Subject: Coolant manifold for GPU servers, 600 a year

We build liquid-cooled GPU servers and need a coolant manifold: a short rigid header that feeds three cold plates and passes the rest of the flow on to the next header. Each branch takes 1.5 l/min and 30 l/min runs on. Keep the coolant under 2 m/s. The branch flows should agree within 5%; each branch circuit drops about 0.5 bar.

Both ends join ISO 2852 clamp joints with a 50.5 mm flange. The inlet pipework is rigid. We will make a chassis bracket to suit your header, using M5 screws. The branches face one way, in a row, and take G1/4 quick couplings to ISO 1179. These have 12 mm of thread, a 20.6 mm seal under the shoulder and a 30 mm body. Leave at least 10 mm between bodies for fingers.

The space is 250 mm long, face to face, and 60 x 60 mm across. Dry mass is 0.5 kg at most.

The coolant is 25% propylene glycol in water at 25 to 45 °C, and the cold plates are copper with very fine channels. No permanent joint may leave a crevice in the coolant. Working pressure is 6 bar; the header must hold 18 bar without yielding or leaking.

Any port may see 70 N as a coupling is pushed home, 250 N sideways from a hand or hose, and 30 N m from a 150 mm spanner. Technicians replace the header on site with hand tools, after draining.

The maker will be an ordinary metal fabricator with forming, machining, joining and finishing in house, and the usual foundries, forges and stockists to call on.

**Design reasoning**

## What the flow and the ports fix

The inlet carries 30 + 3 × 1.5 = 34.5 l/min. At 2 m/s that needs a bore of at least 19.2 mm.

Each port needs 12 mm of G1/4 thread and a flat land wider than 20.6 mm. Couplings 30 mm across with 10 mm between them need a pitch of 40 mm or more. I take 44 mm, which leaves 14 mm.

The hardest load is the spanner: 30 N m at 150 mm is 200 N at its end. 

## One body or a welded header

| Option | Result |
|---|---|
| Drilled block | With a 19.2 mm bore, 33.3 x 22.4 x 177 mm still weighs about 0.6 kg without flanges. Over the limit unless much of it is milled away |
| Casting | Needs a pattern and cores, and porosity is a risk at 18 bar. Hard to justify at 600 a year |
| Tube with welded branches | About 0.4 kg, from stock tube and bar. Chosen |

The material is 316L throughout. Aluminium would corrode in a loop shared with copper. The low-carbon grade suits welding, and using one grade everywhere avoids mixed joints.

## Tube size

| Stock tube | Speed at 34.5 l/min | Result |
|---|---|---|
| 19.05 x 1.6 | 2.9 m/s | Too fast |
| 25.4 x 1.6 | 1.49 m/s | Chosen |
| 38.1 x 1.6 | 0.6 m/s | Adds about 90 g of tube and lifts the ports 6.35 mm, for 59.6 mm overall against 60 |

The bore is 22.2 mm and plain from end to end. Its velocity pressure is ½ × 1020 × 1.49² = 1130 Pa, or 0.011 bar. Even if all of that appeared as a difference between two branches, it is 2.3% of 0.5 bar, or about 1% in flow. No restrictors are needed.

## Getting a branch out of a 1.6 mm wall

A 1.6 mm wall cannot hold the thread, so each branch needs a socket. There are three ways to join it:

- **Thick socket on a small hole.** With an 11.8 mm core carried down to the tube, the foot would be about 5 mm thick. A weld from outside would not reach the root, and a crevice would stay in the coolant.
- **Collar pulled from the tube, socket butted on.** This makes a good joint, but it needs a collaring machine. The next option gives an open root with only a lathe and a mill.
- **Socket with a thin skirt, coped to the tube.** Chosen.

The skirt is 22 mm outside and 19.5 mm inside, so its wall is 1.25 mm, and the hole in the tube is also 19.5 mm. The root then lies 1.25 mm from the outside and can be fused through, with no ledge inside. The skirt's tips are cut square 8 mm above the tube's axis. The tube falls away to 6.35 mm under the skirt's outer edge there, which leaves a 1.65 mm opening for the torch.

The heights add up from the axis: 12.7 mm to the tube's crown, 2.8 mm of skirt and 12.5 mm of thread put the port face at 28 mm. The weld is dressed to R2.5, which at the crown ends 0.3 mm below the thick wall. The 22 mm diameter, less a 0.4 mm chamfer, leaves a land out to 21.2 mm behind the 20.6 mm seal.

**Spanner on the skirt:** 30,000 × 11 / 8,803 mm⁴ = 37 MPa in shear. The 200 N also bends it by 200 × 20 × 11 / 4,401 mm⁴ = 10 MPa. Together that is about 66 MPa, against a yield of 170 MPa. I estimate a local peak near 110 MPa, to be tested.

**Spanner on the tube:** with the spanner along the header at the third port, the 200 N acts 289 mm from the inlet face. That is 57.8 N m on a section modulus of 670 mm³, or 86 MPa with no help from the second support.

**Pressure at the holes:** over one pitch at 18 bar, the tube and skirt carry 1.8 × (11.1 × 44 + 19.5 × 4.4) = 1,034 N on 46 mm² of wall. That averages 22 MPa. Bending at the flanks of the holes comes on top.

## Stopping the header from turning

A round clamp joint does not fix the ports' direction, and its gasket is soft. A sideways 250 N at a port face 28 mm out twists the header with 7 N m. A clip round the tube would have to resist that with 7,000 / 12.7 = 551 N of friction on a polished surface. A welded plate resists it positively.

A closed ring would have to go on before the second ferrule. An open saddle goes on from the side, after both ferrules are welded, so the plate can be set true to the finished inlet flange and ports.

The plate is 50 x 17 x 3.04 mm, with two 5.5 mm holes 40 mm apart. M5 washers stay 3.1 mm from the tube, which leaves room for weld fillets of 1.5 mm leg. The plate stands 174 mm from the inlet face, so the two supports are far apart, and 24 mm beyond the third socket.

The bracket bears on the face toward the outlet. It needs a 27 mm slot, open toward the saddle's crown, so that the header lifts out and the crown tack stays clear.

## Pieces and how they are made

| Piece | Material | Process | What it asks of the shape |
|---|---|---|---|
| Tube, 1 | 316L, 25.4 x 1.6 | Saw, mill three holes, tumble; face the ends after socket welding | Stock size; holes in one row, from one setting |
| Socket, 3 | 316L bar | Turn, drill, mill the cope; tap after welding | Thread open at its inner end, so the tap can run through |
| Mounting plate, 1 | 316L sheet | Laser cut, tumble | Flat; holes wider than the sheet is thick |
| Ferrule, 2 | 316L | Bought | Neck matches the tube's bore and wall |
| Weld filler | ER316L, 1.6 mm rod | Bought | Room for the torch: 22 mm between sockets |

The ferrules are standard weld ferrules with a 50.5 mm flange. They are 21.5 mm long, which keeps the butt seam away from the sealing face.

## Welding order, set by distortion

1. Clamp the tube to a strongback and jig the sockets over their holes. Weld each in two passes under argon purge, the middle socket first.
2. Straighten the tube to 0.3 mm, face its ends and tap the ports. Welding heat then cannot spoil the threads or the butt faces.
3. Butt weld the ferrules without filler and polish the seams flush.
4. Pin the plate in a jig that locates on the inlet flange and a port. Tack it at the crown on both faces, then weld the saddle's ends on the sockets' side.
5. Inspect the roots with a borescope, dress the socket welds, passivate and pressure test.

## Check against the brief

| Target | Verdict |
|---|---|
| 250 mm long, 60 x 60 mm | Met: 220 mm, 50.5 x 53.3 mm |
| 0.5 kg | Met: about 0.4 kg |
| Under 2 m/s | Met: 1.49 m/s at the inlet, the fastest place |
| Branch flows within 5% | About 1% by working; to be tested |
| ISO 2852, 50.5 mm flange | Met by the bought ferrules |
| G1/4, 12 mm thread, 20.6 mm seal | Met: 12.5 mm tapped, land to 21.2 mm |
| 10 mm between couplings | Met: 14 mm |
| 18 bar | Average 22 MPa at the holes; to be tested, with the clamps and gaskets |
| 70 N, 250 N and 30 N m at any port | Worked stress up to 86 MPa with the inlet clamped; hole edges, weld toes and the inlet's clamp joint to be tested |
| No crevice at permanent joints | Roots open to full fusion; to be tested by borescope |
| 25% glycol at 25 to 45 °C, copper cold plates with very fine channels | 316L suits the coolant and the copper. Cleanliness is open: a final flush must be added to clear chips and polishing grit, to a particle limit still to be asked of you |
| Replaced with hand tools | Met on conditions, below |

## What the user must respect

- **The plate is not a mount on its own.** With the inlet on a hose, I estimate about 160 MPa in the plate's ears from only 70 N at the first port. That is close to yield. The inlet must be clamped to the rigid pipework before couplings are fitted.
- **The bracket must adjust along the header.** It is set after the inlet is clamped. For removal, it and the outlet connection must draw back far enough to free the gasket beads from their 1.6 mm grooves.
- **One plate screw faces the third socket**, about 26 mm away. Use hexagon heads and a spanner.
- **The port threads are wetted** up to the coupling's seal. That crevice comes with the specified coupling.
- **The ports cannot grow to G3/8**, whose land of 23 mm is wider than the socket.

design.py (build123d, millimetres) builds the pieces and their assembly, and ends with product, the parts list, where each made piece names the folder of its shop programs. Its other words: bodies: what moves as one, the first standing still; joins: how the copies of a body hold; order: each copy with the way it comes from, and how far; stands: false if it is held, hung or bolted down; mounted: what a wall, door or bench holds; part_of: the larger machine; yearly: how many are made in a year; spec: the ratings, loads, sizes and flows of such a product; tools: tool points with their payload.

FILE: design.py
"""Coolant manifold in 316L: a 1 inch header with two clamp ferrules, three G1/4 branches and a mounting plate."""
from math import asin, atan2, cos, degrees, hypot, radians, tan

from build123d import *


LENGTH = 220  # face to face
EDGE = 0.4  # broken edges

# Tube: BS 4825 hygienic tube, 1 inch
TUBE_D = 25.4
WALL = 1.6
BORE_D = TUBE_D - 2 * WALL

# Ferrule: standard weld ferrule with the ISO 2852 clamp flange
FLANGE_D = 50.5
RIM = 2.85
CONE_ANGLE = 20
FERRULE_L = 21.5
NECK_R = 2
GROOVE_D = 43.5
GROOVE_DEPTH, GROOVE_R, GROOVE_ANGLE, GROOVE_LIP_R = 1.6, 1.2, 23, 0.8  # section for the gasket's bead
GROOVE_W = 2 * (GROOVE_R / cos(radians(GROOVE_ANGLE)) + (GROOVE_DEPTH - GROOVE_R) * tan(radians(GROOVE_ANGLE)))
CONE_TOP = RIM + (FLANGE_D - TUBE_D) / 2 * tan(radians(CONE_ANGLE))
TUBE_L = LENGTH - 2 * FERRULE_L

# Branches: x from the inlet face, heights from the tube's axis
BRANCHES, FIRST_BRANCH, PITCH = 3, 51, 44
BRANCH_X = [FIRST_BRANCH + i * PITCH for i in range(BRANCHES)]
SOCKET_D, SOCKET_H = 22, 28
SEAM_Z, SEAM_R, SEAM_DEPTH = 17, 0.5, 0.15  # the line between collar and socket, turned in
THREAD_D, THREAD_PITCH, THREAD_L = 13.16, 1.337, 12.5  # ISO 1179-1 G1/4 port, tapped right through
CORE_D, MOUTH_D = 11.8, 13.4  # thread core, and a small chamfer that leaves the land for the seal

# Each collar is a thin skirt on its socket, coped to the tube and welded through, not pulled from the wall
BRANCH_D = 19.5  # the skirt's bore and the hole under it
FOOT_Z = 8  # the skirt's tips are cut square, which opens the seam's root to the torch
BLEND_R = 2.5  # the weld is dressed to this radius

# Mounting plate: sits on the tube by the crown of its saddle
PLATE_X = 174
PLATE_L, PLATE_H, PLATE_T, PLATE_R = 50, 17, 3.04, 2
SCREW_HOLE_D, SCREW_SPAN, SCREW_Y = 5.5, 40, 6  # ISO 273 clearance for M5; an ISO 7089 washer stays 3 from the tube
SADDLE_PLAY = 0.1  # a side
SADDLE_D = TUBE_D + 2 * SADDLE_PLAY
TACK_R = 2

UPWARD = (Align.CENTER, Align.CENTER, Align.MIN)


def make_tube():
    """Along x from the inlet face, branch holes toward +z."""
    with BuildPart() as tube:
        with BuildSketch(Plane.YZ.offset(FERRULE_L)):
            Circle(TUBE_D / 2)
            Circle(BORE_D / 2, mode=Mode.SUBTRACT)
        extrude(amount=TUBE_L)
        with Locations([(x, 0) for x in BRANCH_X]):
            Cylinder(BRANCH_D / 2, TUBE_D, align=UPWARD, mode=Mode.SUBTRACT)
    return tube.part


def make_ferrule():
    """Sealing face on z = 0, neck toward +z."""
    lips = [((GROOVE_D + side * GROOVE_W) / 2, 0) for side in (-1, 1)]
    apex = (GROOVE_D / 2, GROOVE_W / 2 / tan(radians(GROOVE_ANGLE)))
    with BuildPart() as ferrule:
        with BuildSketch(Plane.XZ) as section:
            Polygon((BORE_D / 2, 0), (FLANGE_D / 2, 0), (FLANGE_D / 2, RIM), (TUBE_D / 2, CONE_TOP),
                    (TUBE_D / 2, FERRULE_L), (BORE_D / 2, FERRULE_L), align=None)
            fillet(section.vertices().sort_by_distance((TUBE_D / 2, CONE_TOP))[0], NECK_R)
            fillet(section.vertices().group_by(Axis.X)[-1], EDGE)
            with BuildSketch(mode=Mode.SUBTRACT) as groove:
                Polygon(*lips, apex, align=None)
                fillet(groove.vertices().sort_by(Axis.Y)[-1], GROOVE_R)
            fillet([section.vertices().sort_by_distance(lip)[0] for lip in lips], GROOVE_LIP_R)
        revolve(axis=Axis.Z)
    return ferrule.part


def make_socket():
    """Origin on the tube's axis, which runs along x; port toward +z."""
    with BuildPart() as socket:
        with Locations((0, 0, FOOT_Z)):
            Cylinder(SOCKET_D / 2, SOCKET_H - FOOT_Z, align=UPWARD)
        chamfer(socket.edges().sort_by(Axis.Z)[-1], EDGE)
        with Locations((0, 0, SEAM_Z)):
            Torus(SOCKET_D / 2 + SEAM_R - SEAM_DEPTH, SEAM_R, mode=Mode.SUBTRACT)
        Cylinder(BRANCH_D / 2, SOCKET_H - THREAD_L, align=UPWARD, mode=Mode.SUBTRACT)
        with Locations((0, 0, SOCKET_H)):
            CounterSinkHole(THREAD_D / 2, MOUTH_D / 2, counter_sink_angle=90)
        Cylinder(TUBE_D / 2, PITCH, rotation=(0, 90, 0), mode=Mode.SUBTRACT)
    return socket.part


def make_socket_weld():
    """One of the two passes round a socket's foot, from crown to crown, as dressed; origin as for the socket."""
    with BuildPart() as weld:
        Cylinder(TUBE_D / 2, PITCH, rotation=(0, 90, 0))
        Cylinder(SOCKET_D / 2, SOCKET_H, align=UPWARD)
        fillet(weld.edges(Select.NEW), BLEND_R)
        with Locations((0, 0, FOOT_Z)):
            Cylinder(SOCKET_D / 2, SOCKET_H, align=UPWARD, mode=Mode.SUBTRACT)
        Cylinder(TUBE_D / 2, PITCH, rotation=(0, 90, 0), mode=Mode.SUBTRACT)
        split(bisect_by=Plane.ZX)
    return weld.part


def make_plate():
    """Flat on z = 0, origin at the centre of the saddle."""
    with BuildPart() as plate:
        with BuildSketch():
            RectangleRounded(PLATE_L, PLATE_H, PLATE_R, align=(Align.CENTER, Align.MIN))
            Circle(SADDLE_D / 2, mode=Mode.SUBTRACT)
            with Locations((0, SCREW_Y)), GridLocations(SCREW_SPAN, 0, 2, 1):
                Circle(SCREW_HOLE_D / 2, mode=Mode.SUBTRACT)
        extrude(amount=PLATE_T)
    return plate.part


def make_tack():
    """The bead at the saddle's crown; the plate's face on z = 0, the tube along z."""
    with BuildPart() as tack:
        with Locations((0, TUBE_D / 2)):
            Sphere(TACK_R)
        Cylinder(TUBE_D / 2, TUBE_D, mode=Mode.SUBTRACT)
        split(bisect_by=Plane.XY)
    return tack.part


LIP = (SOCKET_D / 2, SOCKET_H - EDGE)
ROLL = degrees(asin(FLANGE_D / 2 / hypot(*LIP)) - atan2(*LIP))
POSE = Location((0, 0, FLANGE_D / 2), (90 + ROLL, 0, 0))


def point(x, y, z):
    return list((POSE * Pos(x, y, z)).position)


def way(x, y, z):
    """A direction, likewise."""
    return list(Vector(x, y, z).rotate(Axis.X, 90 + ROLL))


if __name__ == "__main__":
    ferrule, socket, socket_weld, tack = make_ferrule(), make_socket(), make_socket_weld(), make_tack()
    assembly = Compound(children=[
        POSE * make_tube(),  # Tube-1
        POSE * Location((0, 0, 0), (0, 90, 0)) * ferrule,  # Ferrule-1
        POSE * Location((LENGTH, 0, 0), (0, -90, 0)) * ferrule,  # Ferrule-2
        *[POSE * Location((x, 0, 0)) * socket for x in BRANCH_X],  # Socket
        *[POSE * Location((x, 0, 0), (0, 0, turn)) * socket_weld for turn in (0, 180) for x in BRANCH_X],  # Socket weld
        POSE * Location((PLATE_X, -SADDLE_PLAY, 0), (0, 90, 0)) * make_plate(),  # Mounting plate-1
        POSE * Location((PLATE_X, 0, 0), (0, -90, 0)) * tack,  # Tack weld-1
        POSE * Location((PLATE_X + PLATE_T, 0, 0), (0, 90, 0)) * tack,  # Tack weld-2
    ])

MATERIAL = "stainless steel 316"  # 316L
STEEL = {"material": MATERIAL, "finish": "polished stainless steel"}
FILLER = {"bought": "ER316L TIG filler rod 1.6", **STEEL}  # drawn as it lies in the finished weld
SOCKETS = [f"Socket-{i + 1}" for i in range(BRANCHES)]
SOCKET_WELDS = [f"Socket weld-{i + 1}" for i in range(2 * BRANCHES)]
TACKS = ["Tack weld-1", "Tack weld-2"]
COOLANT, BAR, BRANCH_LPM, THROUGH_LPM = "PG25", 6, 1.5, 30
INLET, FIRST_PORT = point(2, 0, 0), point(FIRST_BRANCH, 0, SOCKET_H)

product = {
    "name": "Stainless steel coolant manifold",
    "yearly": 600,
    "part_of": "coolant loop of a GPU server",
    "pieces": {
        "Tube": {"folder": "tube", **STEEL},
        "Ferrule": {"bought": "ISO 2852 weld ferrule 25.4 x 1.6, flange 50.5, 21.5 long, 316L", **STEEL},
        "Socket": {"folder": "socket", **STEEL, "threads": [
            {"male": False, "d": THREAD_D, "pitch": THREAD_PITCH, "from": [0, 0, SOCKET_H], "to": [0, 0, SOCKET_H - THREAD_L]}]},
        "Mounting plate": {"folder": "mounting_plate", **STEEL},
        "Socket weld": FILLER,
        "Tack weld": FILLER,
    },
    "bodies": {"manifold": ["Tube-1"]},
    "joins": [
        *[[name, "Tube-1", "weld"] for name in SOCKETS],  # TIG under argon purge, fused right through the skirt
        ["Ferrule-1", "Tube-1", "weld"],  # TIG butt welds without filler, turned under a fixed torch, polished flush
        ["Ferrule-2", "Tube-1", "weld"],
        # The face toward the outlet is the seat, and has only its tack. At each end of the saddle a TIG fillet of 1.5 leg
        # crosses the plate's edge and runs 12 up the other face, 1.6 clear of the washer
        ["Mounting plate-1", "Tube-1", "weld"],
        *[[bead, "Tube-1", "weld"] for bead in SOCKET_WELDS + TACKS],
    ],
    "order": [
        {"put": ["Tube-1"]},
        {"put": SOCKETS, "from": way(0, 0, 1), "travel": 20},  # in a jig that clamps the tube to a strongback
        {"put": SOCKET_WELDS[:BRANCHES], "from": way(0, 1, 0), "travel": 20},  # the middle one first
        {"put": SOCKET_WELDS[BRANCHES:], "from": way(0, -1, 0), "travel": 20},
        # The tube is straightened to 0.3, then its ends are faced and the ports tapped.
        {"put": ["Ferrule-1"], "from": [-1, 0, 0], "travel": 20},
        {"put": ["Ferrule-2"], "from": [1, 0, 0], "travel": 20},
        {"put": ["Mounting plate-1"], "from": way(0, 1, 0), "travel": 30},  # pinned by its holes in a jig on the inlet flange and a port
        {"put": TACKS, "from": way(0, 1, 0), "travel": 20},
    ],
    "stands": False,
    # The inlet is clamped to rigid pipework; the plate is screwed to a bracket whose slot for the tube opens toward the saddle's crown.
    "mounted": ["Mounting plate-1", "Ferrule-1"],
    "spec": {
        "size": [LENGTH, 54.6, 52.9],
        "grams": 400,
        "mates": [["Ferrule-1", "ISO 2852 clamp 50.5"], ["Ferrule-2", "ISO 2852 clamp 50.5"],
                  *[[name, "G1/4"] for name in SOCKETS], ["Mounting plate-1", f"holes {SCREW_SPAN}"]],
        "swap": {"pull": way(0, 1, 0), "grip": "Tube-1", "tools": True},  # out of the slot; drained, with hoses, clamps and screws off
        "loop": {"of": COOLANT, "lpm": BRANCHES * BRANCH_LPM + THROUGH_LPM, "bar": BAR},
        "flows": [
            *[{"of": COOLANT, "bar": BAR, "lpm": BRANCH_LPM, "in": INLET, "out": point(x, 0, SOCKET_H - 2), "bore": 11} for x in BRANCH_X],
            {"of": COOLANT, "bar": BAR, "lpm": THROUGH_LPM, "in": INLET, "out": point(LENGTH - 2, 0, 0), "bore": 20},  # on to the next header
        ],
        "loads": [
            {"in": "Tube-1", "bar": 3 * BAR},  # what walls and welds must bear
            {"on": "Socket-1", "newtons": 70, "way": way(0, 0, -1), "at": FIRST_PORT},  # a quick coupling is pushed home
            {"on": "Socket-1", "newtons": 250, "way": way(0, 1, 0), "at": FIRST_PORT},  # a hand, or a tug on a hose, across the branches
            {"on": "Socket-1", "newtons": 200, "way": [1, 0, 0], "at": point(FIRST_BRANCH, 150, SOCKET_H)},  # 30 N m from a spanner
        ],
    },
}
